**Kick-off: folding GPS camera quadcopter with a two-axis gimbal**

Hikers and families want aerial video from something that lives in a small bag. We will build a folding camera quadcopter for them, 60,000 a year. It is flown from a handset, and it holds its place by satellite outdoors and without satellites indoors.

What it must do:

- Folded, with its propellers on, it fits a pouch of 190 x 110 x 75 mm. It folds and unfolds by hand, without tools.
- In flight, everything including the turning propellers stays within a 400 mm square.
- Take-off mass is at most 370 g.
- The supply is 7.4 V nominal. It hovers for at least 20 minutes in still air on one charge.
- The structure carries 1.6 N of lift at each rotor, and nothing that folds may work loose under it.
- The pilot tilts the camera from level to straight down. The picture stays level while the aircraft rolls up to 30° either way.
- It stands by itself on a flat floor, with the camera at least 5 mm clear, both level and looking straight down (no roll).
- It survives landings on hard ground at 1 m/s.
- The battery is changed by hand in the field, charges from a 5 V USB supply and shows its charge.
- Video is stored on a microSD card (15 x 11 x 1 mm), which the user changes without opening anything.
- It is used in dry weather, from 0 to 40 °C.

Repair shops must be able to reach the boards and the camera with a small screwdriver and without breaking joints.

Processes, suppliers and the whole arrangement are open. Please come back with a layout, the loads in the folding joints, and a verdict on each line above.

---

**What the pouch and the clock ask for**

Two lines of the brief pull against each other. Twenty minutes of hover wants large propellers, and the pouch wants none. I budget 330 g. Each rotor then carries 0.81 N in hover, and the 1.6 N load case is about twice that.

A 144 mm propeller sweeps 0.0163 m², so the ideal hover power is 0.81^1.5 / √(2 x 1.2 x 0.0163) = 3.7 W a rotor, or 15 W in all. At 45% overall efficiency, plus 3 W for electronics, the aircraft draws 36 W, about 5 A at 7.4 V. Two 2,200 mAh cells in series, used to 85%, last about 23 minutes. With 100 mm propellers the ideal power rises by 144 / 100 = 1.44 times, and the time falls to about 17 minutes. So I keep 144 mm.

The rotors stand 214 mm apart in front, 206 mm at the rear and 205 mm fore and aft. The discs cover 358 x 349 mm.

**Arms on two storeys**

Rigid arms measure 235 mm over the pods, so they must fold. If the rear arms folded straight back, the aircraft would be over 230 mm long. If all four folded beside the body at one height, a 21 mm pod would lie beside a 12 mm arm on each side. That would move the outer arms out by some 16 mm each and make the package over 120 mm wide.

I therefore set the front arms high and the rear arms low. The front arms swing back 132.5°, and the rear arms swing forward 116° beneath them. A folded rear propeller tops out at 31.9 mm above the floor and the front arm's underside is at 39.7 mm, which leaves 7.8 mm. The rear pair folds first, because a front leg would otherwise strike a rear arm on its way.

The blades fold too. A rigid propeller laid fore and aft on a folded front arm would make the package 229 mm long. Each blade turns on a pin 5.6 mm from the shaft and lies back along its arm, and hollows in the body's sides take the rear ones.

**Hinges that stay seated**

Each arm root is a ring trapped between hull and upper shell on a 4.6 mm post. A spring presses an acetal cam into the root, which gives two rest positions. Plain friction would let the arm drift. A locking button would add pieces and a second hand movement.

The spring's force comes from the lift. On a front arm, 1.6 N acts 114.6 mm from the heel of the root: 183 mN m. The arm's own weight, estimated at 26 g, takes back about 24. The spring gives 29 N x 5.95 mm = 173 mN m against the remaining 159. If the root does lift, it meets the upper shell after 0.15 mm.

The cam rises 0.5 mm in 15°, so it turns the arm with 29 x 0.5 / 0.262 = 55 mN m before friction. Its notches lie 4.5° past the stops, so it keeps pushing the arm home. The ring under the root gets silicone grease; dry, it could rub harder than the cam closes. The rotors turn in the directions whose drag presses every arm against its open stop. Each blade, an estimated 1.4 g centred some 34 mm from the shaft, pulls at its pin with about 50 N at 10,000 rpm.

**Motors and current**

At an estimated 7,200 rpm, hover takes about 8 mN m a rotor, and full lift about 16. A bought 1503 outrunner of 1,700 rpm/V gives 5.6 mN m an ampere: 15 mN m lasting and just over 19 at its 3.5 A peak. Full lift is therefore for bursts. It also needs about 10,000 rpm, which is all that the motor reaches under load.

One speed controller sits in each arm above a perforated cover. Three wires cross each hinge: plus, minus and speed signal. They are gripped in a sleeve in the arm and hang free for 25 mm in the body, so that folding bends them round no edge.

**A narrow waist round the battery**

The two pouch cells measure 30 x 65 x 10 mm. Side by side they would widen the body by 30 mm and push the folded width to about 127 mm. Stacked, they leave a waist of 45 mm.

The pack drops into a well from above, and its lid is part of the roof. Two sprung latches hold it. Three contact blades a pole, at 7 A each, carry the 15 A peak. The pack holds its own protection, power switch, USB charger and four charge lights. Its USB socket is reached when the pack is out.

The flight controller lies under the well. The satellite receiver and its compass sit in the nose, 40 mm from the pack's leads. A downward flow camera in the belly serves indoors.

**The camera under the nose**

A yoke holds both ends of the camera's barrel, with the pitch motor in one end and a bearing in the other. An arm on one side only would put the lens's whole weight on the small motor's bearings. The price is a lens 3.2 mm off centre.

The barrel with its contents is estimated at 11 g. If it is 2 mm out of balance, it loads the pitch motor with 0.2 mN m, against 2 mN m rated. Roll carries about 20 g; 3 mm out is 0.6 mN m against 4. The camera's inertial sensor closes both loops, so there are no encoders. Its leads run through a hollow bush and the hollow roll shaft. Four silicone dampers carry the unit.

**Pieces for 60,000 a year**

This volume pays for injection moulds, so nearly every structural piece is moulded, with 1.2 mm walls in the body and 1.1 mm in the arms. Tall faces lean 0.7°. Where the mould's halves shut on each other they lean 3°.

Body and battery case are ABS. Arms, arm covers and gimbal are PC-ABS, for landings. Hubs, caps and blades are nylon with 30% glass, and lenses are polycarbonate. The four arms and four covers all differ, which means eight shapes to tool. Feet are pressed from rubber, tail pads die-cut, and the one brass bush is turned. Motors, cells, camera, receiver, video module, dampers and screws are bought.

**Building it and getting back in**

1. The upper shell lies on its back. The satellite receiver is screwed in under its cover, and springs, cams and finished arms go on the shell's posts.
2. The hull, with its lights and flight controller, closes over them with four screws.
3. Looms are plugged in through the open belly.
4. The gimbal is plugged in while it hangs outside its bay, then fixed with four screws.
5. The belly panel goes on with two hooks and one screw. Propellers and battery follow.

Service runs backwards: one screw opens the belly, and four more release the gimbal. Glue on the satellite receiver or the flow camera would have to be broken to exchange them. So the receiver lies in a cover with two screws, which are reached once the gimbal is out, and the flow camera lies under a clamp with two screws on the belly panel.

**Against the brief**

- **Folded size:** met, about 167 x 97 x 68 mm, over blades and hub caps.
- **Folding by hand:** met. About 100 mN m is some 1 N at the motor.
- **Flight square:** met, 358 x 349 mm.
- **Mass:** met on the budget, 330 g; to be weighed.
- **Hover time:** about 23 minutes estimated; to be tested.
- **1.6 N a rotor:** not shown yet. The hinge has only 8% in hand, on an estimated arm mass and without the spring's tolerance, so it needs a stronger spring or a wider root ring; then to be tested. The stresses in arms, posts and blade pins have to be worked out. The motors have no speed in reserve for it as the pack empties.
- **Camera tilt and roll:** met, with travel to 100° down and ±35° of roll.
- **Standing clear:** met level, with 9.3 mm. With the lens straight down 5.6 mm are drawn, but the dampers' sag and the legs' tolerance must share the 0.6 mm to spare, and are still to be calculated. On the way between, at about 60° down, the edge round the lens dips to 4.7 mm. Rolled to 35°, the yoke's edge is under 0.5 mm from a flat floor, and at its roll stops it touches.
- **Landing at 1 m/s:** to be tested. Two braces carry each leg's load up to the motor's seat.
- **Battery, USB charging and gauge:** met. Each latch yields to 5.9 N, the charger takes 5 V at 1.5 A, and four lights show the charge.
- **Memory card:** met, through a slot of 12 x 1.6 mm low in the right side, for the card's 11 x 1 mm.
- **Holding position:** to be tested, outdoors and indoors.
- **Dry use, 0 to 40 °C:** to be tested. Vents and hinges are unsealed, so rain stays excluded.
- **Repair access:** missed for the camera, which is glued into its barrel with its lead soldered, so the gimbal is exchanged whole, with its board. The antennas and nose lights are glued in too. The other boards are reached by screws alone; for the flight controller, the landing light and those in the arms the body's shells come apart first, because the first two are screwed down from above and the posts pass through the arm covers. Before release, the camera must get a plug on its lead inside the barrel, and it, the antennas and the nose lights must be held by clips or screws instead of glue. Room for the plug and the barrel's new balance have to be worked out, and so have clips that keep antennas and lights in place while the hull is turned over for closing. None of this is in the model yet, which still has the soldered lead and these glued parts.

Other points stay open: the front propellers reach 100 mm ahead of the lens and 45 mm above it, so they show in the upper corners of a level 120° picture. The buyer must be asked whether it may be cropped; if not, the lens must be narrower. The blades' trailing edges end in a 0.4 mm land, blunter than I would like, because they are moulded. The speed controllers sense no current, and notice a stall only from the motor's voltage; how fast they cut off a blocked motor needs a test before release.

design.py (build123d, millimetres) builds the pieces and their assembly, and ends with product, the parts list, where each made piece names the folder of its shop programs. Its other words: bodies: what moves as one, the first standing still; joins: how the copies of a body hold; joints: a tree, each at 0 in the pose drawn; stops: copies that meet at the end of a range; followers: pushed along until they touch; springs: their two ends; cables: drawn only; order: each copy with the way it comes from, and how far; show: about six seconds of the product at work; yearly: how many are made in a year; spec: the ratings, loads, sizes and flows of such a product; drives: what moves each axis; tools: tool points with their payload; balances: it walks, flies, swims or balances. Part 1 of 3:

FILE: design.py
"""Folding GPS camera quadcopter with a two-axis gimbal. The nose points to -y; the aircraft's left is +x."""

import math
from functools import cache

from build123d import *


# Mouldings
WALL = 1.2
LEAN = 0.012  # draft of tall faces, mm a mm (0.7 degrees)
SHUT_OFF = 0.055  # lean of a window's edges, where the mould's halves shut on each other (3.1 degrees)
COVE, SMALL_COVE, RIB_COVE = 0.6, 0.5, 0.3  # inside corners: between the body's walls, those of arms and small pieces, and at the roots of rims
SEAM_GAP = 0.15
PILOT_17, CLEAR_17, HEAD_17, BOSS_17 = 1.35, 1.9, 3.7, 3.8  # for 1.7 thread-forming screws
PILOT_14, CLEAR_14, HEAD_14, BOSS_14 = 1.1, 1.6, 3.0, 3.2  # for 1.4 thread-forming screws
CLEAR_M16, HEAD_M16 = 1.8, 3.6

# Body in plan: the +x half, as (x, y, corner radius)
HALF_WIDTH, TAIL_Y, NOSE_Y, BELLY_Z = 22.3, 91, -53.5, 3.5
AHEAD, ABOVE = -62, 70  # in front of the nose and over the roof
CORE_PLAN = [(HALF_WIDTH, AHEAD), (HALF_WIDTH, 72, 60), (21.3, TAIL_Y, 8)]
BILGE_PLAN = [(20.4, AHEAD), (20.4, 72, 60), (19.6, 90.3, 7)]
BELLY_PLAN = [(14.5, AHEAD), (14.5, 72, 60), (14, 88.8, 4)]
BILGE_Z, FLANK_Z = 5.6, 9
WING_CORNER, WING_ROOT = (35.8, -3), (HALF_WIDTH, 14)
NOSE_PLAN = [(18.5, NOSE_Y, 9), (33.2, -40.5, 7), WING_CORNER]
CHIN_PLAN = [(18.4, -47.6, 9), (32.2, -37.8, 7), (35.2, -3.2)]
BEVEL_PLAN = [(14.5, -50.5, 9), (25, -39.5, 7), (26.5, -3)]
BEVEL_Z, BEVEL_TOP, CHIN_Z = 51.5, 59.5, 34

# Roof, as (y, height in the middle, crest x, height of the flank's foot, depth of the flank's hollow, height of the wing at its root)
ROOF = [(-57, 54, 17, 51.5, 0.1, 52.5), (-38, 57.2, 16.6, 54.1, 0.2, 54.5), (-19, 59.5, 16.2, 55.2, 0.4, 54.8), (0, 60.9, 15.8, 55.3, 0.6, 54.4), (19, 61.5, 15.2, 54.6, 0.85, 53.7),
        (38, 60.7, 14.4, 53.1, 1, 53), (57, 58.1, 13.2, 50.8, 1.1, 52), (76, 54.3, 11.8, 48.1, 1.1, 51), (95, 49.4, 10.2, 45.2, 1.1, 50)]
CROWN, WING_FALL = 0.7, 0.12

# Side lines, as (y, z)
FRONT_SEAM_Z, REAR_SEAM_Z = 49.2, 17.3
SHELL_SEAM = [(-110, 51.2), (-51.5, 51.2), (-41.5, FRONT_SEAM_Z), (15.5, FRONT_SEAM_Z), (16.5, 33.8), (54, 28.3), (60, REAR_SEAM_Z), (150, REAR_SEAM_Z)]
LID_PLAN = [(HALF_WIDTH + 2, -5), (HALF_WIDTH + 2, 66, 30), (21.4, TAIL_Y - 1.4, 9)]  # the lid ends short of the tail
LID_SEAM = [(7.2, ABOVE), (7.6, 59, 1), (18, 52.8, 4), (31.5, 50.8, 3), (35.5, 41.6, 4), (100, 43.2)]
WING_UNDERSIDE = [(AHEAD, 41.6), (-37, 40.8, 40), (-21, 37, 40), (30, 35.2)]
CHIN = [(-38, 44.5), (-16, 34.5, 14), (-6.8, 12, 20), (-2.6, 0)]

# Scoop in each side for the folded rear blades
SCOOP_FOOT, SCOOP_SLOPE, SCOOP_RADIUS = (16.6, 4.4), 0.145, 3.2
SCOOP_KNEES = [(-45, 37.4), (49, 24.2)]  # (y, z) where its wall turns outward
SCOOP_RUNOUT, SCOOP_RAKE = 7, 10

# Rear shoulders
SHOULDER_PLAN = [(15, 57), (20, 58.6), (29.8, 70, 8), (29.4, 80.3, 6), (19, 85.2), (15, 85.2)]
SHOULDER_TOP = [(20, 27.2), (31, 20.6)]  # (x, z)
SHOULDER_BOTTOM = [(14, 4.4), (31, 6.6)]
SHOULDER_CHAMFER = 1.3

# Openings in the hull
PANEL_FRONT, PANEL_REAR, PANEL_SCREW_Y = -2.4, 57, 59.8
BAY_PLAN = [(17.6, -47.5, 3), (17.6, -18, 10), (14.5, -8, 10), (15.2, PANEL_REAR, 2)]
LEDGE_Z = 7.5
LAMP = [(18.6, 53), (19.6, 47.4, 3), (24.6, 43, 1.5), (30.4, 43, 0.8), (31.2, 53)]  # (x, z)
LENS_GATE, LENS_ANGLE, LENS_GATE_POCKET = (27, -42.65, 43), 38.5, (2.2, 1.4, 0.55)  # under the lens's inner edge; the pocket's floor and depth
NOSE_TAB = (2.2, -48.4, 40.2)
WINDOW_Y, WINDOW_SIZE = 83, (17, 9)
PAD_X, PAD_Y, PAD_SIZE, PAD_THICK = 8.8, 69, (4.6, 13.2), 2
VENT_PITCH, VENT_WIDTH, VENT_LENGTH, VENT_ROW = 1.75, 0.85, 4.8, 4.9
VENT_FRONT, VENT_HALF_WIDTHS, VENT_BORDER = 1.8, (9.3, 12.3), 0.7
FLOW_Y, BUMPER_Y, BUMPER_SIZE, BUMPER_Z, BUMPER_STEP = 8.7, 16.6, (16.4, 5.8), 1.3, 0.5
FLOW_CLAMP_Z, FLOW_SCREWS = BELLY_Z + WALL + 4.8, [(-6.5, FLOW_Y - 2.8), (-6.5, FLOW_Y + 2.8)]  # the flow camera's back, and the screws of its clamp
PANEL_BEVEL, PANEL_RIB_X = 0.6, 10.5
HOOK_X, HOOK_Y, HOOK_Z, HOOK_BARB, HOOK_WIDTH = 14.35, 3.5, 12.6, 0.5, 3.4

# Folding arms: u runs from the pivot along the arm, v across it toward the tail
RING = 6.1
ARM_WALL = 1.1
POD, POD_PLATE = 10.5, 1.6
FRONT_PIVOT, FRONT_ANGLE, FRONT_FOLD = (28.8, -5.5), -44, 132.5
REAR_PIVOT, REAR_ANGLE, REAR_FOLD = (21.3, 72.8), 28, -116
FRONT_MOTOR, REAR_MOTOR = (108.7, 0), (96, 7)  # (u, v)
REAR_HALF_WIDTH, REAR_ELBOW = 5.7, (9, 5)
FRONT_ROOT_Z, REAR_ROOT_Z = 40.6, 9.4
FRONT_BOTTOM, REAR_BOTTOM, REAR_POD_BOTTOM = 39.7, 6, 1.7
FRONT_TOP, REAR_TOP = (49.4, 52.6), 18.4
FRONT_POD_TOP, REAR_POD_TOP = 46.8, 11.2
FRONT_CREASE = [(16, -RING), (31.5, RING)]
REAR_STEP = 12.5
ROOT_PLAY, ROOT_TOP_PLAY = 0.3, 0.15
FRONT_COVER_SCREWS, REAR_COVER_SCREWS = (35, 91), (19.5, 66)
FRONT_VENTS_U, REAR_VENTS_U = 63, 45
PERFORATION, PERFORATION_PITCH, PERFORATION_COLUMNS = 1, (1.95, 2.4), 13
LEG_TOP, LEG_FOOT, LEG_OFFSET = (7, 11.6), (4.6, 10.4), (6, 6.8)  # (along, across); offsets from the motor at top and foot
LEG_CORNERS = (3.8, 3), (1.6, 1.2)  # outer and inner corners, at top and foot
FOOT_HEIGHT, FOOT_PLUG = 2.2, 3.5
HEEL, HEEL_Z = 7, 0.3

# Hinge detent, heights from the underside of the root
POST, POST_KEY, POST_PLAY, POST_LEAD_IN, COLUMN = 4.6, (2, 6.8), 0.2, 0.5, 5.9
WIRE_DECK, CAM_FLOOR = 3.4, 4.8
CAM_DIAMETER, CAM_THICK, CAM_HUB, CAM_LIFT = 9.2, 1.3, (6.8, 5.2), 0.5  # the hub's diameter and height
GATE_FLAT = 0.4  # on the cam's rim and the cover's root, so that the gate's vestige stands clear of the arm
CAM_CREST, CAM_FLANK = 3, 15  # degrees round the post: half the ridge's crest, and a flank, whose slope is under 30 degrees
CAM_OVERRUN = 4.5  # the notches lie so many degrees past the stops: the cam stays on a flank and presses the arm against its stop
CAM_RIDE = CAM_LIFT * CAM_OVERRUN / CAM_FLANK
DETENT_SPRING = dict(wire=0.9, outer=8.8, active_coils=2, free_length=9.5, fitted_length=5.15)
SPRING_SEAT = CAM_FLOOR + CAM_RIDE + CAM_THICK + DETENT_SPRING["fitted_length"]
SOCKET_DEPTH, THRUST_RING = 1.2, 0.9  # the ring has a film of silicone grease, so that the cam draws the arm home; the acetal cam runs dry
SOCKET_PLAY, SOCKET_SLOT = 0.18, 0.3  # the front sockets locate the hull; the rear ones are so much longer, fore and aft, for the two shells' shrinkage
FRONT_WIRE_GAP, REAR_WIRE_GAP = (98, 168), (195, 268)  # beside the root's heel, which bears the thrust's moment
STOP_RIB_U, SLEEVE_U, FRONT_SLEEVE_V, REAR_SLEEVE_V = 10, 15, 3.3, 9.8
SLEEVE, SLEEVE_RISE = (2, 3, 4), 2.65  # bore, outside and length

# 1503 outrunner, heights from its seat
MOTOR_RECESS, MOTOR_BASE, MOTOR_FLANGE, MOTOR_BOLT_CIRCLE = 0.4, 14.8, 3, 12
MOTOR_BEARING, MOTOR_TUBE = (5, 2.5), (6, 9.2)  # diameter and length
BOLT_GRIP = 5.2  # from the screw heads in the cover to the seat
SHAFT_RELIEF = 4  # hole in the seat, in which the shaft's end and its clip turn free
BELL, BELL_BOTTOM, BELL_GROOVE, BELL_TOP, SHAFT = 19, 0.8, 10.6, 12.4, 2
STATOR, STATOR_Z, STATOR_HEIGHT = 15, 5, 3
HUB_SCREW_Y = 6.1

# Propeller, heights from the top of the bell
HUB, HUB_PLATE, HUB_SCREW_SEAT, BLADE_PIVOT = 18.6, 1.2, 1.4, 5.6
EYE, EYE_BOTTOM, EYE_TOP, BLADE_PIN = 7, 3.2, 6.6, 3.2
EYE_FLAT = 0.5  # on the eye's inner end, so that the gate's vestige stays within the eye's circle and clear of the hub
CAP_BOTTOM, CAP_TOP, CAP_WIDTH = 6.7, 8.7, 7.6
# (distance from the pivot, leading edge, trailing edge, their heights, thickness, thickness where the trailing edge's bevel begins, camber)
BLADE = [(1, 2.4, -2.4, 4.85, 4.85, 2.6, 1.6, 0), (5.5, 3, -2.7, 5.1, 4.5, 2.3, 1.1, 0.05), (10, 5.6, -5.6, 5.8, 2.9, 1.8, 0.9, 0.5), (15, 8.1, -8.5, 6.3, 0.5, 1.55, 0.8, 0.9),
         (23, 8.3, -8.9, 6.4, 1, 1.4, 0.8, 0.9), (33, 7.7, -7.7, 6.4, 2.3, 1.3, 0.8, 0.8), (44, 6.7, -6.4, 6.4, 3.5, 1.2, 0.8, 0.6), (55, 5.6, -5.4, 6.4, 4.4, 1.1, 0.8, 0.5),
         (67, 4.5, -4.6, 6.4, 5.2, 1, 0.8, 0.3)]
BLADE_NOSE = 0.18  # share of the chord that the elliptic nose takes
# The section keeps the mould's least wall up to a short bevel of (length, height lost), which leaves a land of 0.4
BLADE_BEVEL = (0.8, 0.4)
BLADE_STATIONS, BLADE_STEP = 10, 3  # points along the chord, closer at the nose; mm between sections
BLADE_TIP = [(60, -7), (64.2, -7), (66.4, 2.6, 2), (63, 7), (60, 7)]
BLADE_SWING = (-116, 116)
ROTOR_ANGLES = {"front left": 90, "front right": -28, "rear left": -24, "rear right": -75}

# Battery: two 103065 pouch cells
WELL_PLAN, WELL_FLOOR = (16.7, 9, 85, 3), 26  # half width, front, rear, corner
WELL_HOLES, WELL_HOLE_PITCH = (7, 13), (4.2, 4.6)
WELL_RIBS, WELL_RIB_PLAY, WELL_RIB_HEIGHT = ((20, 60), 9), 0.1, 9  # y of the ribs at the sides, x of those at the ends
CELL, CELL_Y, CELL_TAB = (30, 65, 10), 50.2, (11.6, 3.4, 2.5)  # the tabs' x, width and length
CASE_WALL, CASE_PLAY, CASE_CHAMFER = 1.1, 0.3, 0.8
CASE_TOP, CASE_EAR_Z, CASE_POST_Z = 49.5, 45, 47.5
CASE_SCREWS = [(WELL_PLAN[0] - WELL_PLAN[3], WELL_PLAN[1] + WELL_PLAN[3], CASE_POST_Z), (18.3, 66, CASE_EAR_Z)]  # (x, y, z where case and lid meet)
PACK_TRAY, PACK_TRAY_LUGS = (12.6, 24, 62), (27, 54)  # half width, front and rear; y of its lugs
THERMISTOR_Y = 73
LATCH_Y, LATCH_Z, LATCH_BUTTON, LATCH_TRAVEL = 43.5, 46.2, (7.4, 4.2), 1.2
LATCH_LEG, LATCH_BACK, LATCH_SKIRT, LATCH_FACE, LATCH_HOOK_Z = 18.4, 19.2, 20.83, 23.3, 40.3
LATCH_SPRING = dict(wire=0.35, outer=2.5, active_coils=6, free_length=7.3, fitted_length=5.8)  # 3.3 N at rest, 5.9 N pressed home
LATCH_WIDTH, LATCH_FOOT, LATCH_TOP, LATCH_NOTCH = 10.6, 42.15, 49.3, (19.65, 36, 8)  # the notch's x, floor and width
LATCH_PLATE, LATCH_TONGUE = LATCH_LEG + 1.1, (4.4, 44.5)  # width and lower end of the lid's seat for the spring
LATCH_SEAT = WELL_PLAN[0] - CASE_PLAY + 0.01 * (LATCH_Z - WELL_FLOOR)
CASE_RIM = [(0, CASE_TOP), *((LATCH_Y + a * (LATCH_TONGUE[0] / 2 + flare), z) for a, flare, z in ((-1, 0.5, CASE_TOP), (-1, 0.1, LATCH_TONGUE[1]), (1, 0.1, LATCH_TONGUE[1]), (1, 0.5, CASE_TOP))),
            (58, CASE_TOP), (62, CASE_EAR_Z), (100, CASE_EAR_Z)]  # (y, z)
BUTTON_Y, BUTTON_SEAT, BUTTON_PLAY, BUTTON_TRAVEL, GUIDE_Z = 31, 58.9, 0.3, 0.25, 53.9
BUTTON_PLAN = [(2.6, -4.6, 1), (5.3, -0.6, 1), (3.7, 3.2, 1), (1, 5, 0.8)]
GAUGE_SLOTS, GAUGE_WIDTH = [(43.8, 45.8), (48, 51.5), (53.5, 58.3), (60.3, 66)], 1.4
SWITCH_SIZE = (6, 3.4, 4.3)  # across, body and overall height
CONTACT_Y, CONTACT_PITCH, CONTACT_COUNT, CONTACT_LEAD_IN, PLUG_SIZE = 13.8, 2.5, 6, 0.5, (17, 4.6)

# Gimbal
GIMBAL_Y, GIMBAL_Z = -39.5, 19
BARREL, BARREL_END, BARREL_CHAMFER, LENS_X, LENS_BOSS, LENS_FRONT = 9.7, 12.1, 0.3, -3.2, 14.4, 12.4
BEARING_X, LEAD_GROOVES = -8.4, (0.7, 0.4)  # the pitch bearing's inner face; depths of the grooves in the barrel's right and left end
GLASS, GLASS_INDEX = (2, 0.9, 0.7, 0.8), 1.52  # height, height of the rim, thickness and width of the seat
BARREL_VENTS, BARREL_SCREWS = (7, 2.7, 1.2), (4.2, 3.2)  # count, pitch, middle x; screws' x and z
YOKE_INSIDE, YOKE_OUTSIDE, YOKE_WEB, YOKE_REAR, YOKE_HUB = 12.5, 18.2, 10.7, 16.9, 2 * BARREL  # from where the two axes cross
YOKE_ARM, YOKE_CAP, YOKE_CAP_CHAMFER, YOKE_BOSS = 7.2, 2, (1.8, 3.2), (7, 1)  # half the arms' height; the cap's chamfer at the front and at the rear
ROLL_STOP = (11, 80, 1.6, 2.4)  # radius, degrees from the top, diameter and length of the pins that meet the hanger's neck at 38 degrees of roll
HOUSING, HOUSING_FRONT, HOUSING_STEP, HOUSING_REAR = 9.9, -22.1, -16.9, -8
HANGER, HANGER_NECK, HANGER_SLOT_X, HANGER_FIN_X, HANGER_SLOT_Z = 13.2, 6.6, 8.7, 11.6, 35.5
PITCH_MOTOR, PITCH_END, ROLL_MOTOR, GIMBAL_BOLTS = 13.6, 6.8, 16, 4.2
TRAY_Z, MOUNT_Z = 39.8, 48
DAMPERS = [(7.5, -41), (5, -4)]
MOUNT_SCREWS = [(15, -18), (12.4, -1)]

# Boards and modules
MAIN_BOARD_Z, MAIN_BOARD, MAIN_SCREWS = 16, (16.2, 1.5, 59), [(13.3, 12.6), (13.3, 46)]
BOARD_THICK, THIN_BOARD = 1.2, 0.8
ESC_SIZE, ESC_RISE = (28, 8.2), 3.6
PACK_BOARD_Z, PACK_BOARD, PACK_SCREWS = 51.6, (12, 11, 67), [(9.8, 37), (-9.8, 37), (-9.8, 59)]
GIMBAL_BOARD_Z, GIMBAL_BOARD, GIMBAL_SCREWS = 43.3, (13, -37, -8.5), [(10, -25), (-10, -25)]
TAIL_BOARD_Z, TAIL_BOARD_Y, TAIL_BOARD, TAIL_SCREW_X = 8.6, 81, (28, 7), 11.2
NOSE_BOARD_AT, NOSE_BOARD_ANGLE, NOSE_BOARD = (23, -40.2, 45.9), 45, (9, 5.6)
ANTENNA_AT, ANTENNA = (27.3, -28.5, 45.5), (12, 5.5)
GPS_Y, GPS_SIZE, GPS_COVER_Z, GPS_RIM_Z = -26, 18, 49.3, 54.7  # in the nose, where its compass is 40 mm from the pack's leads
GPS_ROOM, GPS_COVER = 19.1, 21.3  # the receiver lies on the flat between the cover's rounded corners
GPS_SCREW = (6, -13.4)  # behind the cover, beside the receiver's lead
VIDEO_Y, VIDEO_Z, VIDEO_SIZE, VIDEO_SCREWS = 33, 8.2, (28.6, 20), (12.2, 8)
VIDEO_SOCKETS = (-5.4, 0, 5.4)  # x of the sockets for supply, camera and antenna
CARD_Y, CARD_Z, CARD_SLOT, CARD_DISH_X = 34.2, 10, (12, 1.6), -16.1  # slot in the right side for a microSD card of 15 x 11 x 1, which clicks in level with the dish's floor

# Sockets, as (x and y of the mouth, on top (1) or below (-1), the way that the mouth faces along y, or 0 for away from the board)
MAIN_SOCKETS = {"front left": (5.8, 2.7, -1, -1), "front right": (-5.8, 2.7, -1, -1), "rear left": (-5.8, 51.2, -1, 1), "rear right": (5.8, 51.2, -1, 1),
                "left light": (12.6, 4.6, 1, 0), "right light": (-12.6, 4.6, 1, 0), "tail light": (0, 57.8, 1, 1), "receiver": (4, 2.2, 1, -1), "gimbal": (-5.2, 2.2, 1, -1),
                "video": (-8, 20, -1, -1), "flow": (9, 20, -1, -1), "antenna": (-13, 19, 1, -1)}
GIMBAL_SOCKETS = {"supply": (-9, -12.4, 1, 1), "camera": (9, -12.4, 1, 1)}
# Holes for soldered wires, as (x, y)
ESC_HOLES = {name: (x, y) for x, names in ((-12.4, ("plus", "speed", "minus")), (12.4, "ABC")) for name, y in zip(names, (-2.4, 0, 2.4))}
PACK_HOLES = {"cell plus": (-10, 13), "cell minus": (-10, 16.4), "middle": (10.2, 16.4), "plus": (6.6, 13), "minus": (6.6, 16.4)}
GIMBAL_HOLES = {name: [(x + 1.3 * (k - (count - 1) / 2), y) for k in range(count)] for name, x, y, count in (("camera", 0, -11.6, 6), ("roll", -2.6, -14.6, 3), ("pitch", 2.6, -14.6, 3))}
THERMISTOR_HOLES = {"signal": (-0.8, 64.6), "ground": (0.8, 64.6)}
TAIL_HOLES = {"plus": (1.1, -2.2), "minus": (-1.1, -2.2)}
NOSE_HOLES = {"plus": (3.1, -1.3), "minus": (3.1, 1.3)}

UP, DOWN, FORE, AFT = [0, 0, 1], [0, 0, -1], [0, -1, 0], [0, 1, 0]
SIDES = (1, -1)
SIDE_NAME = {1: "left", -1: "right"}


# Outlines and drafted solids

def polar(radius, degrees):
    return radius * math.cos(math.radians(degrees)), radius * math.sin(math.radians(degrees))


def whole(half):
    """A symmetric outline from its +x half, front to rear."""
    return [*half, *((-p[0], *p[1:]) for p in reversed(half))]


def oblong(width, length, radius=0.0, x=0.0, y=0.0):
    return [(x + a * width / 2, y + b * length / 2, radius) for a, b in ((1, -1), (1, 1), (-1, 1), (-1, -1))]


def strip(half, front, rear, radius):
    return oblong(2 * half, rear - front, radius, 0, (front + rear) / 2)


def height_on(line, at):
    """The height of a line of (place, height) points."""
    a, b = next((a, b) for a, b in zip(line, line[1:]) if a[0] <= at <= b[0])
    return a[1] + (b[1] - a[1]) * (at - a[0]) / (b[0] - a[0])


def joined(turns):
    """A wire from corners given as (start, middle, end) of an arc, or as one sharp point."""
    edges = []
    for this, following in zip(turns, turns[1:] + turns[:1]):
        if len(this) == 3:
            edges.append(Edge.make_three_point_arc(*this))
        if (following[0] - this[-1]).length > 1e-4:
            edges.append(Edge.make_line(this[-1], following[0]))
    return Wire(edges)


def outline(corners, z=0.0, inset=0.0):
    """A polygon of (x, y, radius) corners at height z, moved inward by inset."""
    points = [Vector(c[0], c[1], z) for c in corners]
    hand = math.copysign(1, sum(a.cross(b).Z for a, b in zip(points, points[1:] + points[:1])))
    turns = []
    for k, corner in enumerate(corners):
        come, go = (points[k] - points[k - 1]).normalized(), (points[(k + 1) % len(points)] - points[k]).normalized()
        turn = math.atan2(come.cross(go).Z, come.dot(go))
        left = Vector(-come.Y - go.Y, come.X + go.X).normalized()
        point = points[k] + left * (hand * inset / math.cos(turn / 2))
        if len(corner) > 2 and corner[2]:
            way = math.copysign(1, turn)
            radius = max(corner[2] - inset * hand * way, 0.15)
            reach = radius * abs(math.tan(turn / 2))
            turns.append((point - come * reach, point + left * (way * radius * (1 / math.cos(turn / 2) - 1)), point + go * reach))
        else:
            turns.append((point,))
    return joined(turns)


def belt(circles, z=0.0, inset=0.0):
    """An outline that runs counter-clockwise round (x, y, radius) circles; a negative radius is a hollow."""
    rounds = [(Vector(x, y, z), r - inset) for x, y, r in circles]
    headings = []
    for (a, ra), (b, rb) in zip(rounds, rounds[1:] + rounds[:1]):
        run = (b - a).length ** 2 - (ra - rb) ** 2
        headings.append(math.degrees(math.atan2(b.Y - a.Y, b.X - a.X) + math.atan2(ra - rb, math.sqrt(run) if run > 1e-6 else 0)))
    turns = []
    for k, (centre, radius) in enumerate(rounds):
        sweep = (headings[k] - headings[k - 1]) % 360 - 360 * (radius < 0)
        turns.append(tuple(centre + Vector(*polar(radius, headings[k - 1] + sweep * f - 90)) for f in (0, 0.5, 1)))
    return joined(turns)


def ruled(*wires):
    return Solid.make_loft(wires, ruled=True)


def tapered(corners, z0, z1, inset=0.0, lean=LEAN, shape=outline):
    """The outline at z0, drawn to z1; it narrows on the way, or widens with a negative lean."""
    return ruled(shape(corners, z0, inset), shape(corners, z1, inset + lean * abs(z1 - z0)))


def upright(corners, z0, z1, inset=0.0):
    return Solid.extrude(Face(outline(corners, z0, inset)), (0, 0, z1 - z0))


def along_x(corners, x0, x1, inset=0.0):
    """A (y, z) outline drawn along x."""
    return Plane.YZ.location * upright(corners, x0, x1, inset)


def along_y(corners, y0, y1, inset=0.0):
    """An (x, z) outline drawn along y."""
    return Plane.XZ.location * upright(corners, -y0, -y1, inset)


def closed_at(line, z):
    """A side line, closed to an outline at height z."""
    return [*line, (line[-1][0], z), (line[0][0], z)]


def cone(start, end, d0, d1):
    way = Vector(end) - Vector(start)
    plane = Plane(start, z_dir=way)
    return Solid.make_cylinder(d0 / 2, way.length, plane) if d0 == d1 else Solid.make_cone(d0 / 2, d1 / 2, way.length, plane)


def peg(x, y, z0, z1, d, lean=LEAN):
    """A boss or a core pin that is d across at z0 and widens toward z1; with a negative lean it narrows."""
    return cone((x, y, z0), (x, y, z1), d, d + 2 * lean * abs(z1 - z0))


def pilot(x, y, z0, z1, d):
    """A cored hole for a thread-forming screw, with its lead-in at z0."""
    way = math.copysign(1, z1 - z0)
    return peg(x, y, z0, z1, d + 0.05, -0.009) + cone((x, y, z0), (x, y, z0 + way * 0.35), d + 0.6, d - 0.1)


def looking(solid, way):
    """The faces that look that way."""
    return [face for face in solid.faces() if face.normal_at().dot(Vector(way)) > 0.3]


def border(faces):
    """The edges round a patch of faces."""
    edges = [edge for face in faces for edge in face.edges()]
    return [edge for edge in edges if edges.count(edge) == 1]


def end_edges(solid, way):
    """The edges where the faces that look that way meet the drafted walls."""
    ends = {edge for face in looking(solid, way) for edge in face.edges()}
    return [edge for face in solid.faces() if abs(face.normal_at().dot(Vector(way))) < 0.1 for edge in face.edges() if edge in ends]


def coved(room, way, radius=COVE):
    """A room with the corners rounded at the end that lies that way."""
    return room.solid().fillet(radius, end_edges(room, way))


def round_roots(room, rim):
    """A room with the corners rounded where a rim that has been taken out of it meets its roof."""
    roots = [edge for edge in end_edges(room, UP) if rim.distance_to(edge @ 0.5) < 0.01 and (edge @ 0.5).Z > rim.bounding_box().min.Z + 0.1]
    return room.solid().fillet(RIB_COVE, roots)


def pair(*solids):
    """Features of the +x side, and their mirror images."""
    return [*solids, *(s.mirror(Plane.YZ) for s in solids)]


def spots(half):
    return [(side * x, y) for x, y in half for side in SIDES]


# The body's skin. With a wall, each function gives the room that lies so far inside it.

def spine(wall=0.0):
    """All that lies under the crowned deck and its two hollow flanks."""
    sections = []
    for y, top, crest_x, foot_z, sag, _ in ROOF:
        drop = wall * 1.03
        crest = Vector(crest_x - 0.45 * wall, y, top - CROWN - drop)
        fall = (top - CROWN - foot_z) / (HALF_WIDTH - crest_x)
        foot = Vector(HALF_WIDTH + 1 - 0.25 * wall, y, foot_z - 0.5 * fall - drop - 0.15 * wall * fall)
        hollow = (crest + foot) / 2 - Vector(0, 0, sag)
        floor = Vector(foot.X, y, 0)
        flip = lambda p: Vector(-p.X, p.Y, p.Z)
        curve = lambda *p: Edge.make_spline(list(p), parameters=[0, 1, 2])
        sections.append(Wire([Edge.make_line(floor, foot), curve(foot, hollow, crest), curve(crest, Vector(0, y, top - drop), flip(crest)),
                              curve(flip(crest), flip(hollow), flip(foot)), Edge.make_line(flip(foot), flip(floor)), Edge.make_line(flip(floor), floor)]))
    return Solid.make_loft(sections)


def wing_roof(wall=0.0):
    """All that lies under the two wings, which fall away to each side."""
    sections = []
    for y, *_, root_z in ROOF[:6]:
        z = lambda x: root_z - WING_FALL * (x - HALF_WIDTH) - wall * 1.03
        sections.append(Wire.make_polygon([(x, y, h) for x, h in whole([(42, 30), (42, z(42)), (15, z(15))])]))
    return Solid.make_loft(sections)


def wing_line(x):
    """The y of the wing's slanted rear edge."""
    return height_on([(0, WING_ROOT[1] + WING_ROOT[0] * (WING_ROOT[1] - WING_CORNER[1]) / (WING_CORNER[0] - WING_ROOT[0])), WING_CORNER,
                      (2 * WING_CORNER[0] - WING_ROOT[0], 2 * WING_CORNER[1] - WING_ROOT[1])], x)


def shoulder(wall, upper):
    """The upper or lower lip of the left rear hinge."""
    z0, z1 = (REAR_SEAM_Z - 5, 30) if upper else (REAR_SEAM_Z + 5, 2)
    line = SHOULDER_TOP if upper else SHOULDER_BOTTOM
    slope = (line[1][1] - line[0][1]) / (line[1][0] - line[0][0])
    face = [(x, line[0][1] + slope * (x - line[0][0])) for x in (12, 36)]
    lip = tapered(SHOULDER_PLAN, z0, z1, wall - 0.1, 0.02) & along_y(closed_at(face, 0 if upper else 40), 50, 95, wall)
    if not upper:
        return lip
    top = max(lip.faces(), key=lambda f: f.area * f.normal_at().Z)
    return lip.solid().chamfer(SHOULDER_CHAMFER - 0.5 * wall, None, [edge for edge in top.edges() if edge.center().X > SHOULDER_PLAN[1][0]])


@cache
def upper_skin(wall=0.0):
    """Roof, wings and sides down past the seam."""
    core = tapered(whole(CORE_PLAN), REAR_SEAM_Z - 7, ABOVE, wall - 0.2) & spine(wall)
    rear_edge = whole([(45, AHEAD - 2), (45, wing_line(45)), (17, wing_line(17))])
    wings = wing_roof(wall) & ruled(outline(rear_edge, 40, wall - 0.15), outline(rear_edge, BEVEL_Z + 0.7 - 0.3 * wall, wall), outline(rear_edge, BEVEL_TOP, 4 + 1.15 * wall))
    plan, bevel = (whole([*p[:2], (p[1][0] + (p[2][0] - p[1][0]) * (110 - p[1][1]) / (p[2][1] - p[1][1]), 110)]) for p in (NOSE_PLAN, BEVEL_PLAN))
    nose = ruled(outline(plan, 5, wall - 0.6), outline(plan, BEVEL_Z - 0.4 * wall, wall), outline(bevel, BEVEL_TOP - 0.4 * wall, wall))
    crown = upright(whole([(45, -35), (45, 100)]), BEVEL_TOP - 3.4, ABOVE)
    return (core + wings) & (nose + crown)


def scoop(wall=0.0):
    """What the left side leaves free for the folded rear blades."""
    (y0, z0), (y1, z1) = SCOOP_KNEES
    rake = math.tan(math.radians(SCOOP_RAKE))
    sections = []
    for y, knee, out in ((y0, z0, 0), (y1 + 0.5 * wall, z1, 0), (y1 + 0.5 * wall + SCOOP_RUNOUT, z1, 9)):
        x = SCOOP_FOOT[0] + SCOOP_SLOPE * (knee - SCOOP_FOOT[1])
        corners = [(8, -4), (45, -4), (45, knee + 9), (x + 8, knee + 9), (x, knee, 1.5), (*SCOOP_FOOT, SCOOP_RADIUS), (8, 2.4)]
        flat = outline([(c[0] + out, c[1] * math.hypot(1, rake), *c[2:]) for c in corners], 0, -wall)
        sections.append(Plane((0, y + z1 * rake, 0), (1, 0, 0), (0, -1, -rake)).location * flat)
    return ruled(*sections)


def wing_tub(wall=0.0):
    """The leaning walls of the nose and the wings."""
    top, bottom = (whole([*p, (17, wing_line(17) - lean)]) for p, lean in ((NOSE_PLAN, 0), (CHIN_PLAN, 0.8)))
    return ruled(outline(bottom, CHIN_Z, wall), outline(top, BEVEL_Z + 0.5, wall))


def lower_forms(wall):
    """Belly, sides and chin; the wings' undersides; the left shoulder."""
    core = ruled(outline(whole(BELLY_PLAN), BELLY_Z + wall, 0.2 * wall), outline(whole(BILGE_PLAN), BILGE_Z + 0.75 * wall, 0.75 * wall),
                 outline(whole(CORE_PLAN), FLANK_Z + 0.3 * wall, wall + 0.25), outline(whole(CORE_PLAN), BEVEL_Z, wall - 0.25))
    chin = along_x([*CHIN, (CHIN[-1][0], -5), (-80, -5), (-80, ABOVE), (CHIN[0][0], ABOVE)], -40, 40, -wall)
    wings = wing_tub(wall) & along_x(closed_at(WING_UNDERSIDE, ABOVE), -45, 45, wall)
    return core.cut(*pair(scoop(wall))).cut(chin), wings, shoulder(wall, False)


@cache
def lower_skin(wall=0.0):
    """The hull's outside, up past the seam."""
    body, wings, lip = lower_forms(wall)
    return body.fuse(wings).fuse(*pair(lip)).clean()


def under_seam():
    return along_x(closed_at(SHELL_SEAM, -60), -90, 90)


def over_seam():
    return along_x(closed_at(SHELL_SEAM, 120), -90, 90)


def lid_zone(grow=0.0):
    """The part of the roof that belongs to the battery."""
    return along_x([*LID_SEAM, (LID_SEAM[-1][0], ABOVE)], -30, 30, -grow)


def lid_skin(wall=0.0):
    return upper_skin(wall) & tapered(whole(LID_PLAN), 40, ABOVE, wall, 0.03)


def well_plan():
    return strip(*WELL_PLAN)


def well(grow=0.0):
    return coved(tapered(well_plan(), WELL_FLOOR - grow, ABOVE, -grow, -0.01), DOWN, COVE + grow)


@cache
def upper_form(wall=0.0):
    """The upper shell's skin with its shoulders, and the deck on which the battery's lid lies."""
    return upper_skin(wall).fuse(*pair(shoulder(wall, True))).cut(lid_zone(wall)).clean()


# The arms' skin

class Arm:
    """The sizes in which a front arm and a rear arm differ."""

    def __init__(self, front):
        pick = lambda a, b: a if front else b
        self.front, self.name = front, pick("front", "rear")
        self.pivot, self.angle, self.fold = pick((FRONT_PIVOT, FRONT_ANGLE, FRONT_FOLD), (REAR_PIVOT, REAR_ANGLE, REAR_FOLD))
        self.u, self.v = pick(FRONT_MOTOR, REAR_MOTOR)
        self.half = pick(RING, REAR_HALF_WIDTH)
        self.root, self.root_top = pick(FRONT_ROOT_Z, REAR_ROOT_Z), pick(FRONT_SEAM_Z, REAR_SEAM_Z) - ROOT_TOP_PLAY
        self.bottom, self.pod_bottom = pick((FRONT_BOTTOM, FRONT_BOTTOM), (REAR_BOTTOM, REAR_POD_BOTTOM))
        self.pod_top = pick(FRONT_POD_TOP, REAR_POD_TOP)
        self.seat = self.pod_top - MOTOR_RECESS
        self.screws, self.vents = pick((FRONT_COVER_SCREWS, FRONT_VENTS_U), (REAR_COVER_SCREWS, REAR_VENTS_U))
        self.wire_gap = pick(FRONT_WIRE_GAP, REAR_WIRE_GAP)
        self.sleeve = (SLEEVE_U, pick(FRONT_SLEEVE_V, REAR_SLEEVE_V), self.root + SLEEVE_RISE)
        self.bolts = [(self.u + x, self.v + y) for x, y in (polar(MOTOR_BOLT_CIRCLE / 2, a) for a in (0, 120, 240))]

    def plan(self):
        """Root ring, sides and motor pod, as circles for belt()."""
        blend = 6
        neck = self.u - math.sqrt((POD + blend) ** 2 - (self.half + blend) ** 2)
        pod = [(neck, self.v - self.half - blend, -blend), (self.u, self.v, POD), (neck, self.v + self.half + blend, -blend)]
        if self.front:
            return [(0, 0, RING), *pod]
        crook, (elbow_u, elbow) = 1, REAR_ELBOW
        crook_v = self.v - self.half - crook
        return [(0, 0, RING), (math.sqrt((RING + crook) ** 2 - crook_v ** 2), crook_v, -crook), *pod, (elbow_u, self.v + self.half - elbow, elbow)]

    def underside(self):
        """(u, z) along the arm."""
        if self.front:
            return [(-30, self.root), (20, self.root), (21.5, self.bottom), (150, self.bottom)]
        return [(-30, self.root), (REAR_STEP, self.root), (REAR_STEP + 4, self.bottom), (self.u - 17, self.bottom, 3), (self.u - 11, self.pod_bottom, 4), (150, self.pod_bottom)]

    def place(self, side):
        return Pos(side * self.pivot[0], self.pivot[1], 0) * Rot(0, 0, 90 - side * (90 - self.angle))

    def point(self, side, u, v, z):
        return (self.place(side) * Pos(u, side * v, z)).position

    def motor(self, side):
        return self.place(side) * Pos(self.u, side * self.v, self.seat)


FRONT, REAR = ARMS = Arm(True), Arm(False)


def arm_sides(arm, wall=0.0):
    return tapered(arm.plan(), arm.pod_bottom - 2, arm.pod_bottom + 22, wall - 0.03, 0.015, belt)


def over_underside(arm, rise=0.0):
    return along_y(closed_at(arm.underside(), 90), -50, 50, rise)


def arm_skin(arm, wall=0.0):
    """The left arm from its top down past its underside."""
    flat, v0, v1 = arm.root_top - wall, arm.v - arm.half, arm.v + arm.half
    if arm.front:
        slope = (FRONT_TOP[1] - FRONT_TOP[0]) / (v1 - v0)
        top = [(v, FRONT_TOP[0] + slope * (v - v0) - wall * 1.03) for v in (-14, 14)]
        (u0, _), (u1, _) = FRONT_CREASE
        crease = Pos((u0 + u1) / 2, 0, 0) * Rot(0, 0, -math.degrees(math.atan2(u1 - u0, v1 - v0)))
        root = crease * along_y([(-60, flat), (0.4 * wall, flat), (0.4 * wall + 14, flat + 18), (-60, flat + 18)], -50, 50)
    else:
        top = [(v0 - 8, REAR_TOP - 1.9 - wall), (v0 + 3, REAR_TOP - wall), (v1 - 3, REAR_TOP - wall), (v1 + 8, REAR_TOP - 2.9 - wall)]
        root = along_y([(-20, flat), (REAR_STEP + 0.2 * wall, flat), (REAR_STEP + 0.2 * wall + 45, flat + 10), (-20, flat + 10)], -30, 30)
    roof = along_x(closed_at(top, ABOVE), REAR_STEP - 0.2, 140)
    plate = arm.pod_top - POD_PLATE * wall / ARM_WALL
    dish = cone((arm.u, arm.v, plate), (arm.u, arm.v, plate + 14), 2 * (POD + 1 + 0.1 * wall), 2 * (POD + 11.5 + 0.1 * wall))
    return arm_sides(arm, wall).cut(root).cut(roof).cut(dish)


def arm_channel(arm):
    """The room in the left arm: the creases across its roof are rounded, and then the corners along its sides."""
    room = arm_skin(arm, ARM_WALL).solid()
    roof = [edge for face in looking(room, UP) for edge in face.edges()]
    creases = [edge for edge in room.edges() if roof.count(edge) == 2 and edge.length < 4 * arm.half]
    return coved(room.fillet(COVE, creases), UP, SMALL_COVE)


def arm_sweep(arm):
    """The pocket in the hull in which the left arm's root swings; its two ends are the arm's stops."""
    z0, z1 = arm.root - ROOT_PLAY, arm.root + 10
    limit = tapered(arm.plan(), z0, z1, 0, -SHUT_OFF, belt) & peg(0, 0, z0 - 1, z1 + 1, 56, SHUT_OFF)
    first = math.degrees(math.atan2(arm.v, 25))
    fan = tapered([(0, 0), *(polar(27, first + arm.fold * k / 3) for k in range(4))], z0, z1, 0, -SHUT_OFF)
    return arm.place(1) * fan.fuse(limit, limit.rotate(Axis.Z, arm.fold), peg(0, 0, z0, z1, 2 * RING + 0.9)).clean()


# Body

def latch_notch():
    """Where the left latch reaches under the rim of the well."""
    x, z, width = LATCH_NOTCH
    return tapered(oblong(6, width, 0.5, x - 3, LATCH_Y), z, 50, 0, -SHUT_OFF)


def well_ribs():
    """Tapered ribs that centre the pack before its contacts meet."""
    (along, across), (half, front, rear, _), top = WELL_RIBS, WELL_PLAN, WELL_FLOOR + WELL_RIB_HEIGHT
    proud = CASE_PLAY - WELL_RIB_PLAY
    room = ruled(outline(well_plan(), WELL_FLOOR - 1, proud + 0.01), outline(well_plan(), top, proud - 0.01 * WELL_RIB_HEIGHT), outline(well_plan(), top + 4, -0.3))
    places = [*((half, y) for y in along), (across, front), (across, rear)]
    return pair(*(tapered(oblong(1.2, 1.2, 0, x, y), WELL_FLOOR - 0.5, top + 3.5) - room for x, y in places))


def well_mouth():
    """The lead-in on the well's rear rim."""
    half, _, rear, corner = WELL_PLAN
    deck = height_on([p[:2] for p in LID_SEAM[-2:]], rear)
    return ruled(outline(well_plan(), deck - 0.9), outline(well_plan(), deck + 0.3, -1.2)) & upright(oblong(2 * (half - corner), 6, 0, 0, rear), 30, 50)


def column_core():
    """Cores the column that carries the left rear hinge post."""
    return tapered(oblong(1.9, 2.8, 0.6, 19.5, REAR.pivot[1]), REAR.root + SPRING_SEAT + 2, 50, 0, -0.009)


def well_hole_spots():
    columns, rows = WELL_HOLES
    return [((i - (columns - 1) / 2) * WELL_HOLE_PITCH[0], CELL_Y + (j - (rows - 1) / 2) * WELL_HOLE_PITCH[1]) for i in range(columns) for j in range(rows)]


def shell_room():
    """The room in the upper shell round the well and the rim for the receiver's cover, with its corners rounded under the deck."""
    room = (upper_form(WALL) - well(WALL)).solid()
    under_deck = [edge for edge in end_edges(room, UP) if (edge @ 0.5).Y > WELL_PLAN[1] - 2 * WALL and (edge @ 0.5).Z > LATCH_NOTCH[1] and abs((edge @ 0.5).X) < HALF_WIDTH]
    plan = oblong(GPS_COVER, GPS_COVER, 1.8, 0, GPS_Y)
    rim = tapered(plan, GPS_RIM_Z, ABOVE, 0, -LEAN) - tapered(plan, GPS_RIM_Z - 1, ABOVE, 1)
    return round_roots(room.fillet(COVE, under_deck) - rim, rim)


def make_upper_shell():
    inside = upper_form(WALL / 2)
    mount_top = MOUNT_Z + WALL
    with BuildPart() as shell:
        add(upper_form())
        add(shell_room(), mode=Mode.SUBTRACT)
        add(over_seam() + well(WALL + 0.5), mode=Mode.INTERSECT)
        # Seats of the detent springs
        (fx, fy), (rx, ry) = FRONT.pivot, REAR.pivot
        seat = REAR.root + SPRING_SEAT
        cross = tapered(oblong(4, COLUMN, 0, rx - 2.1, ry), seat, 50, 0, -0.009).fuse(
            tapered(oblong(POST_KEY[0] + 0.2, DETENT_SPRING["outer"] + 0.6, 0, rx, ry), seat, 50, 0, -0.009), tapered(oblong(4.7, 3, 0, rx + 2.4, ry), seat, 30, 0, -0.009), peg(rx, ry, seat, 50, COLUMN - 0.1, 0.009))
        seats = [peg(fx, fy, FRONT.root + SPRING_SEAT, 58, DETENT_SPRING["outer"] + 0.3), cross]
        # Bosses for the gimbal, and ribs that locate the hull
        bosses = [peg(x, y, mount_top, ABOVE, BOSS_17) for x, y in MOUNT_SCREWS]
        guides = [tapered(oblong(1, 3, 0, 9, -51.4), 51.3, 60, 0, -LEAN), tapered(oblong(1, 2.3, 0, 9, 89.3), REAR_SEAM_Z + 0.1, 50, 0, -0.009)]
        add(pair(*(s & inside for s in (*seats, *bosses, *guides))))
        # Bosses for the receiver's cover, and ribs that hold the receiver down in it
        add([s & inside for s in (*receiver_ribs(), *(peg(x, y, GPS_RIM_Z, ABOVE, BOSS_14) for x, y in spots([GPS_SCREW])))])
        add([pilot(x, y, GPS_RIM_Z, GPS_RIM_Z + 3.5, PILOT_14) for x, y in spots([GPS_SCREW])], mode=Mode.SUBTRACT)
        add(pair(tapered(oblong(1, 1.6, 0, 9, -50.7), 51.3, 49.4), tapered(oblong(1, 1.2, 0, 9, 88.75), REAR_SEAM_Z + 0.1, REAR_SEAM_Z - 2)))
        # Hinge posts, keyed for the cams
        for arm in ARMS:
            (x, y), foot, top = arm.pivot, arm.root - SOCKET_DEPTH, arm.root + SPRING_SEAT
            key, key_end = oblong(*POST_KEY, 0, x, y), arm.root + CAM_FLOOR + 0.2
            post = peg(x, y, foot + POST_LEAD_IN, top, POST, 0.009).fuse(cone((x, y, foot), (x, y, foot + POST_LEAD_IN), POST - 0.8, POST),
                                                                        ruled(outline(key, top), outline(key, key_end + POST_LEAD_IN, 0.055), outline(key, key_end, 0.4)))
            add(pair(post))
            add(pair(pilot(x, y, foot, top - 0.5, PILOT_17)), mode=Mode.SUBTRACT)
        add([pilot(x, y, mount_top, mount_top + 5.6, PILOT_17) for x, y in spots(MOUNT_SCREWS)], mode=Mode.SUBTRACT)
        # Battery well
        add([well(), well_mouth(), *pair(latch_notch(), column_core())], mode=Mode.SUBTRACT)
        add(well_ribs())
        with BuildSketch(Plane.XY.offset(WELL_FLOOR)):
            with Locations(*well_hole_spots()):
                Circle(0.75)
            with Locations((0, CONTACT_Y)):
                RectangleRounded(PLUG_SIZE[0] + 0.6, PLUG_SIZE[1] + 0.6, 0.5)
        extrude(amount=-WALL, mode=Mode.SUBTRACT)
    return shell.part


def bay(top=BEVEL_Z, inset=0.0):
    """The opening for the gimbal and the belly panel."""
    return tapered(whole(BAY_PLAN), 0, top, inset - 0.04, 0.01)


def lamp_notch(inset=0.0):
    return along_y(LAMP, AHEAD, -39.5, inset) & over_lamp_line(2.6)


def lens_gate_pocket():
    """In the floor of the lamp's notch, open to the inside: it takes the vestige of the lens's gate."""
    length, width, depth = LENS_GATE_POCKET
    return Pos(LENS_GATE) * Rot(0, 0, LENS_ANGLE) * tapered(oblong(length, width, 0, 0, width / 2), -depth, 0.1, 0, -1)


def over_lamp_line(depth):
    """What lies outside a line so far behind the left nose corner."""
    return Pos(*NOSE_BOARD_AT[:2], 0) * Rot(0, 0, NOSE_BOARD_ANGLE) * upright(oblong(40, 20, 0, 0, -13.6 + depth), 30, ABOVE)


def panel_tab(top, grow=0.0):
    return tapered(oblong(5, 8, 2.5, 0, PANEL_SCREW_Y - 1.5), BELLY_Z - grow * 10, top, -grow)


def pad_outline(grow=0.0):
    return oblong(PAD_SIZE[0] + 2 * grow, PAD_SIZE[1] + 2 * grow, PAD_SIZE[0] / 2 + grow, PAD_X, PAD_Y)


def pad_back():
    return tapered(pad_outline(-0.5), BELLY_Z - 0.3, 6, 0, -0.03)


def hull_hollows():
    """What is sunk into the hull from above: hinge pockets, lamp notches and the backs of the pads."""
    return pair(arm_sweep(FRONT), arm_sweep(REAR), lamp_notch(), lens_gate_pocket(), pad_back())


def hull_recesses():
    """What is sunk into the hull from below: the hinge screws' counterbores and the seat of the panel's tab."""
    bores = [peg(*arm.pivot, arm.root - SOCKET_DEPTH - WALL, arm.root - 7, HEAD_17) for arm in ARMS]
    return [*pair(*bores), panel_tab(BELLY_Z + 2.7, SEAM_GAP)]


def post_socket(arm):
    """The socket of the left hinge post with its lead-in, and the hole for its screw."""
    def section(d, z):
        with BuildSketch(Plane((*arm.pivot, z))) as sketch:
            Circle(d / 2) if arm.front else SlotOverall(d + SOCKET_SLOT, d, rotation=90)
        return sketch.sketch.wire()
    seat = POST + SOCKET_PLAY
    socket = ruled(section(seat, arm.root - SOCKET_DEPTH), section(seat + 0.04, arm.root - 0.25), section(seat + 0.64, arm.root + 0.05))
    return socket, ruled(section(CLEAR_17, arm.root), section(CLEAR_17, arm.root - 4))

def card_slot():
    """The way for the memory card through the right side, with a dish for the fingernail."""
    slot = Plane.YZ.location * tapered(oblong(*CARD_SLOT, 0.3, CARD_Y, CARD_Z), -14.6, -45, 0, -LEAN)
    dish = [Plane.YZ.location * outline(oblong(7, 3.4, 1.6, CARD_Y, CARD_Z), x, -flare) for x, flare in ((CARD_DISH_X, 0), (CARD_DISH_X - 2.2, 1.4), (-45, 1.8))]
    return slot + ruled(*dish)


def nose_board_place(side):
    x, y, z = NOSE_BOARD_AT
    return Pos(side * x, y, z) * Rot(0, 0, side * NOSE_BOARD_ANGLE) * Rot(90, 0, 0)


def hull_room():
    """The inside of the hull, with its corners rounded at the chin, the scoops' ends and the tail, and round the floors of wings and shoulders."""
    body, wings, lip = (form.solid() for form in lower_forms(WALL))
    sides = [edge for edge in border(looking(body, (0, -1, 0))) if BILGE_Z + WALL < edge.center().Z < CHIN[0][1]]
    body = body.fillet(COVE, [*sides, body.faces().sort_by(Axis.Z)[0].edges().sort_by(Axis.Y)[-1]])
    wings, lip = (form.fillet(COVE, border([face for face in form.faces() if face.normal_at().Z < -0.7])) for form in (wings, lip))
    return body.fuse(wings).fuse(*pair(lip)).clean()


def make_lower_hull():
    inside = lower_skin(WALL / 2)
    with BuildPart() as hull:
        add(lower_skin())
        add([hull_room(), bay()], mode=Mode.SUBTRACT)
        # Hinge pockets: ribbed floors and the walls that stop the arms
        ribs = [Pos(*arm.pivot, 0) * Rot(0, 0, angle) * tapered(oblong(14, 0.8, 0, 9, 0), arm.root - ROOT_PLAY, arm.root - 7, 0, -LEAN)
                for arm, angles in ((FRONT, (-70, -48, -20, 15, 55, 95)), (REAR, (-72, -40, -8, 24, 56))) for angle in angles]
        stops = [FRONT.place(1) * tapered(oblong(13, 2, 0, 11.5, -RING - 0.5), ABOVE - 15, 30, 0, -0.009), tapered(oblong(2, 11.5, 0, 22.5, 8.8), ABOVE - 15, 30, 0, -0.009),
                 tapered(oblong(3, 2.6, 0, 22.8, 63), 22, 3, 0, -0.009)]
        # Ribs for the nose lights and antennas, posts for the tail light
        holders = [Pos(*NOSE_BOARD_AT[:2], 0) * Rot(0, 0, NOSE_BOARD_ANGLE) * tapered(oblong(3.6, 1, 0, 0, 0.55), 48.5, 38, 0, -0.009),
                   tapered(oblong(1, 8, 0, ANTENNA_AT[0] + 0.85, ANTENNA_AT[1] - 1), 48, 36, 0, -0.009), peg(TAIL_SCREW_X, TAIL_BOARD_Y, TAIL_BOARD_Z, BELLY_Z, BOSS_14)]
        add(pair(*(s & inside for s in (*ribs, *stops, *holders))))
        # Brackets for the main board and catches for the panel's hooks
        brackets = [peg(x, y, MAIN_BOARD_Z, BELLY_Z, BOSS_14).fuse(tapered(oblong(6, 1.4, 0, x + 3.5, y), MAIN_BOARD_Z - 0.5, BELLY_Z, 0, -LEAN)) for x, y in MAIN_SCREWS]
        add(pair(*((s & inside) - bay(LEDGE_Z) for s in brackets)))
        add(pair((tapered(oblong(6, 3, 0, 16, HOOK_Y), HOOK_Z, BELLY_Z, 0, -LEAN) & inside) - bay()))
        add(peg(0, PANEL_SCREW_Y, LEDGE_Z - 0.1, BELLY_Z + WALL / 2, 7.6).fuse(tapered(oblong(7.6, 4, 0, 0, PANEL_SCREW_Y - 2.1), LEDGE_Z - 0.1, BELLY_Z + WALL / 2, 0.1, -LEAN)) - bay())
        add(peg(0, PANEL_SCREW_Y, LEDGE_Z + 4, LEDGE_Z - 0.1, BOSS_14))
        add(pair(tapered(pad_outline(0.9), BELLY_Z - 2.3, BELLY_Z + 0.3, 0, -0.06)))
        add(pair(tapered(oblong(1.4, 2, 0, *NOSE_TAB[:2]), height_on([p[:2] for p in WING_UNDERSIDE], NOSE_TAB[1]) + 0.5, NOSE_TAB[2], 0, 0.05)))
        add(tapered(oblong(4, CARD_SLOT[0] + 2.4, 0, CARD_DISH_X - 1, CARD_Y), CARD_Z + 3.6, BELLY_Z, 0, -0.009) & inside)  # backs the card's dish
        add(under_seam(), mode=Mode.INTERSECT)
        add([*hull_hollows(), card_slot()], mode=Mode.SUBTRACT)
        # Sockets of the hinge posts, and the rings on which the detent springs press the arms' roots
        for arm in ARMS:
            x, y = arm.pivot
            ring = peg(x, y, arm.root, arm.root - 7, 2 * RING - 0.3) - peg(x, y, arm.root + 1, arm.root - 8, 2 * (RING - THRUST_RING) - 0.3, -0.009)
            add(pair(peg(x, y, arm.root - 0.05, arm.root - 7, POST + 2.6) & inside, ring & inside))
            add(pair(*post_socket(arm)), mode=Mode.SUBTRACT)
        add(hull_recesses(), mode=Mode.SUBTRACT)
        add([pilot(x, y, MAIN_BOARD_Z, MAIN_BOARD_Z - 6, PILOT_14) for x, y in spots(MAIN_SCREWS)], mode=Mode.SUBTRACT)
        add([*pair(pilot(TAIL_SCREW_X, TAIL_BOARD_Y, TAIL_BOARD_Z, BELLY_Z + 1, PILOT_14)), pilot(0, PANEL_SCREW_Y, BELLY_Z + 2.7, LEDGE_Z + 4.1, PILOT_14)], mode=Mode.SUBTRACT)
        add([*pair(upright(pad_outline(0.05), 0, PAD_THICK)), upright(oblong(*WINDOW_SIZE, 2, 0, WINDOW_Y), 0, BELLY_Z + WALL + 0.5)], mode=Mode.SUBTRACT)
    return hull.part


def vent_half_width(y):
    return height_on([(VENT_FRONT - 5, VENT_HALF_WIDTHS[0] - 0.5), (PANEL_REAR + 1, VENT_HALF_WIDTHS[1])], y)


def video_posts():
    x, y = VIDEO_SCREWS
    return [(a * x, VIDEO_Y + b * y) for a, b in ((1, 1), (-1, -1), (1, -1), (-1, 1))]


def bumper(wall=0.0):
    """The boss behind the flow camera, with the pad on it; or the room in it."""
    plan, step = oblong(*BUMPER_SIZE, BUMPER_SIZE[1] / 2, 0, BUMPER_Y), BUMPER_Z + BUMPER_STEP
    if wall:
        return tapered(plan, BELLY_Z + 0.3 + 1.5 * wall, step + 0.8 * wall, wall * 0.9, 0.15)
    return tapered(plan, BELLY_Z + 0.3, step, 0, 0.1) + tapered(plan, step, BUMPER_Z, 0.8, 0.15)


def panel_recesses():
    return [peg(0, PANEL_SCREW_Y, BELLY_Z + 1.5, 0, HEAD_14), cone((0, FLOW_Y, BELLY_Z - 0.1), (0, FLOW_Y, BELLY_Z + 1.4), 9.2, 5.4)]


def hook_taper(grow=0.0):
    """The left hook's sides: they lean, for the mould shuts beside them."""
    return tapered(oblong(8, HOOK_WIDTH, 0, HOOK_X, HOOK_Y), BELLY_Z - 1, HOOK_Z + 3, -grow, SHUT_OFF)


def under_barb():
    """Leaves a ramp of 35 degrees under the barb, so that the panel pulls off."""
    return along_y([(HOOK_X - 0.14, 0), (HOOK_X, HOOK_Z - 0.05), (HOOK_X + 0.8, HOOK_Z + 0.51), (HOOK_X + 5, HOOK_Z + 0.51), (HOOK_X + 5, 0)], 0, 8) & hook_taper(0.02)
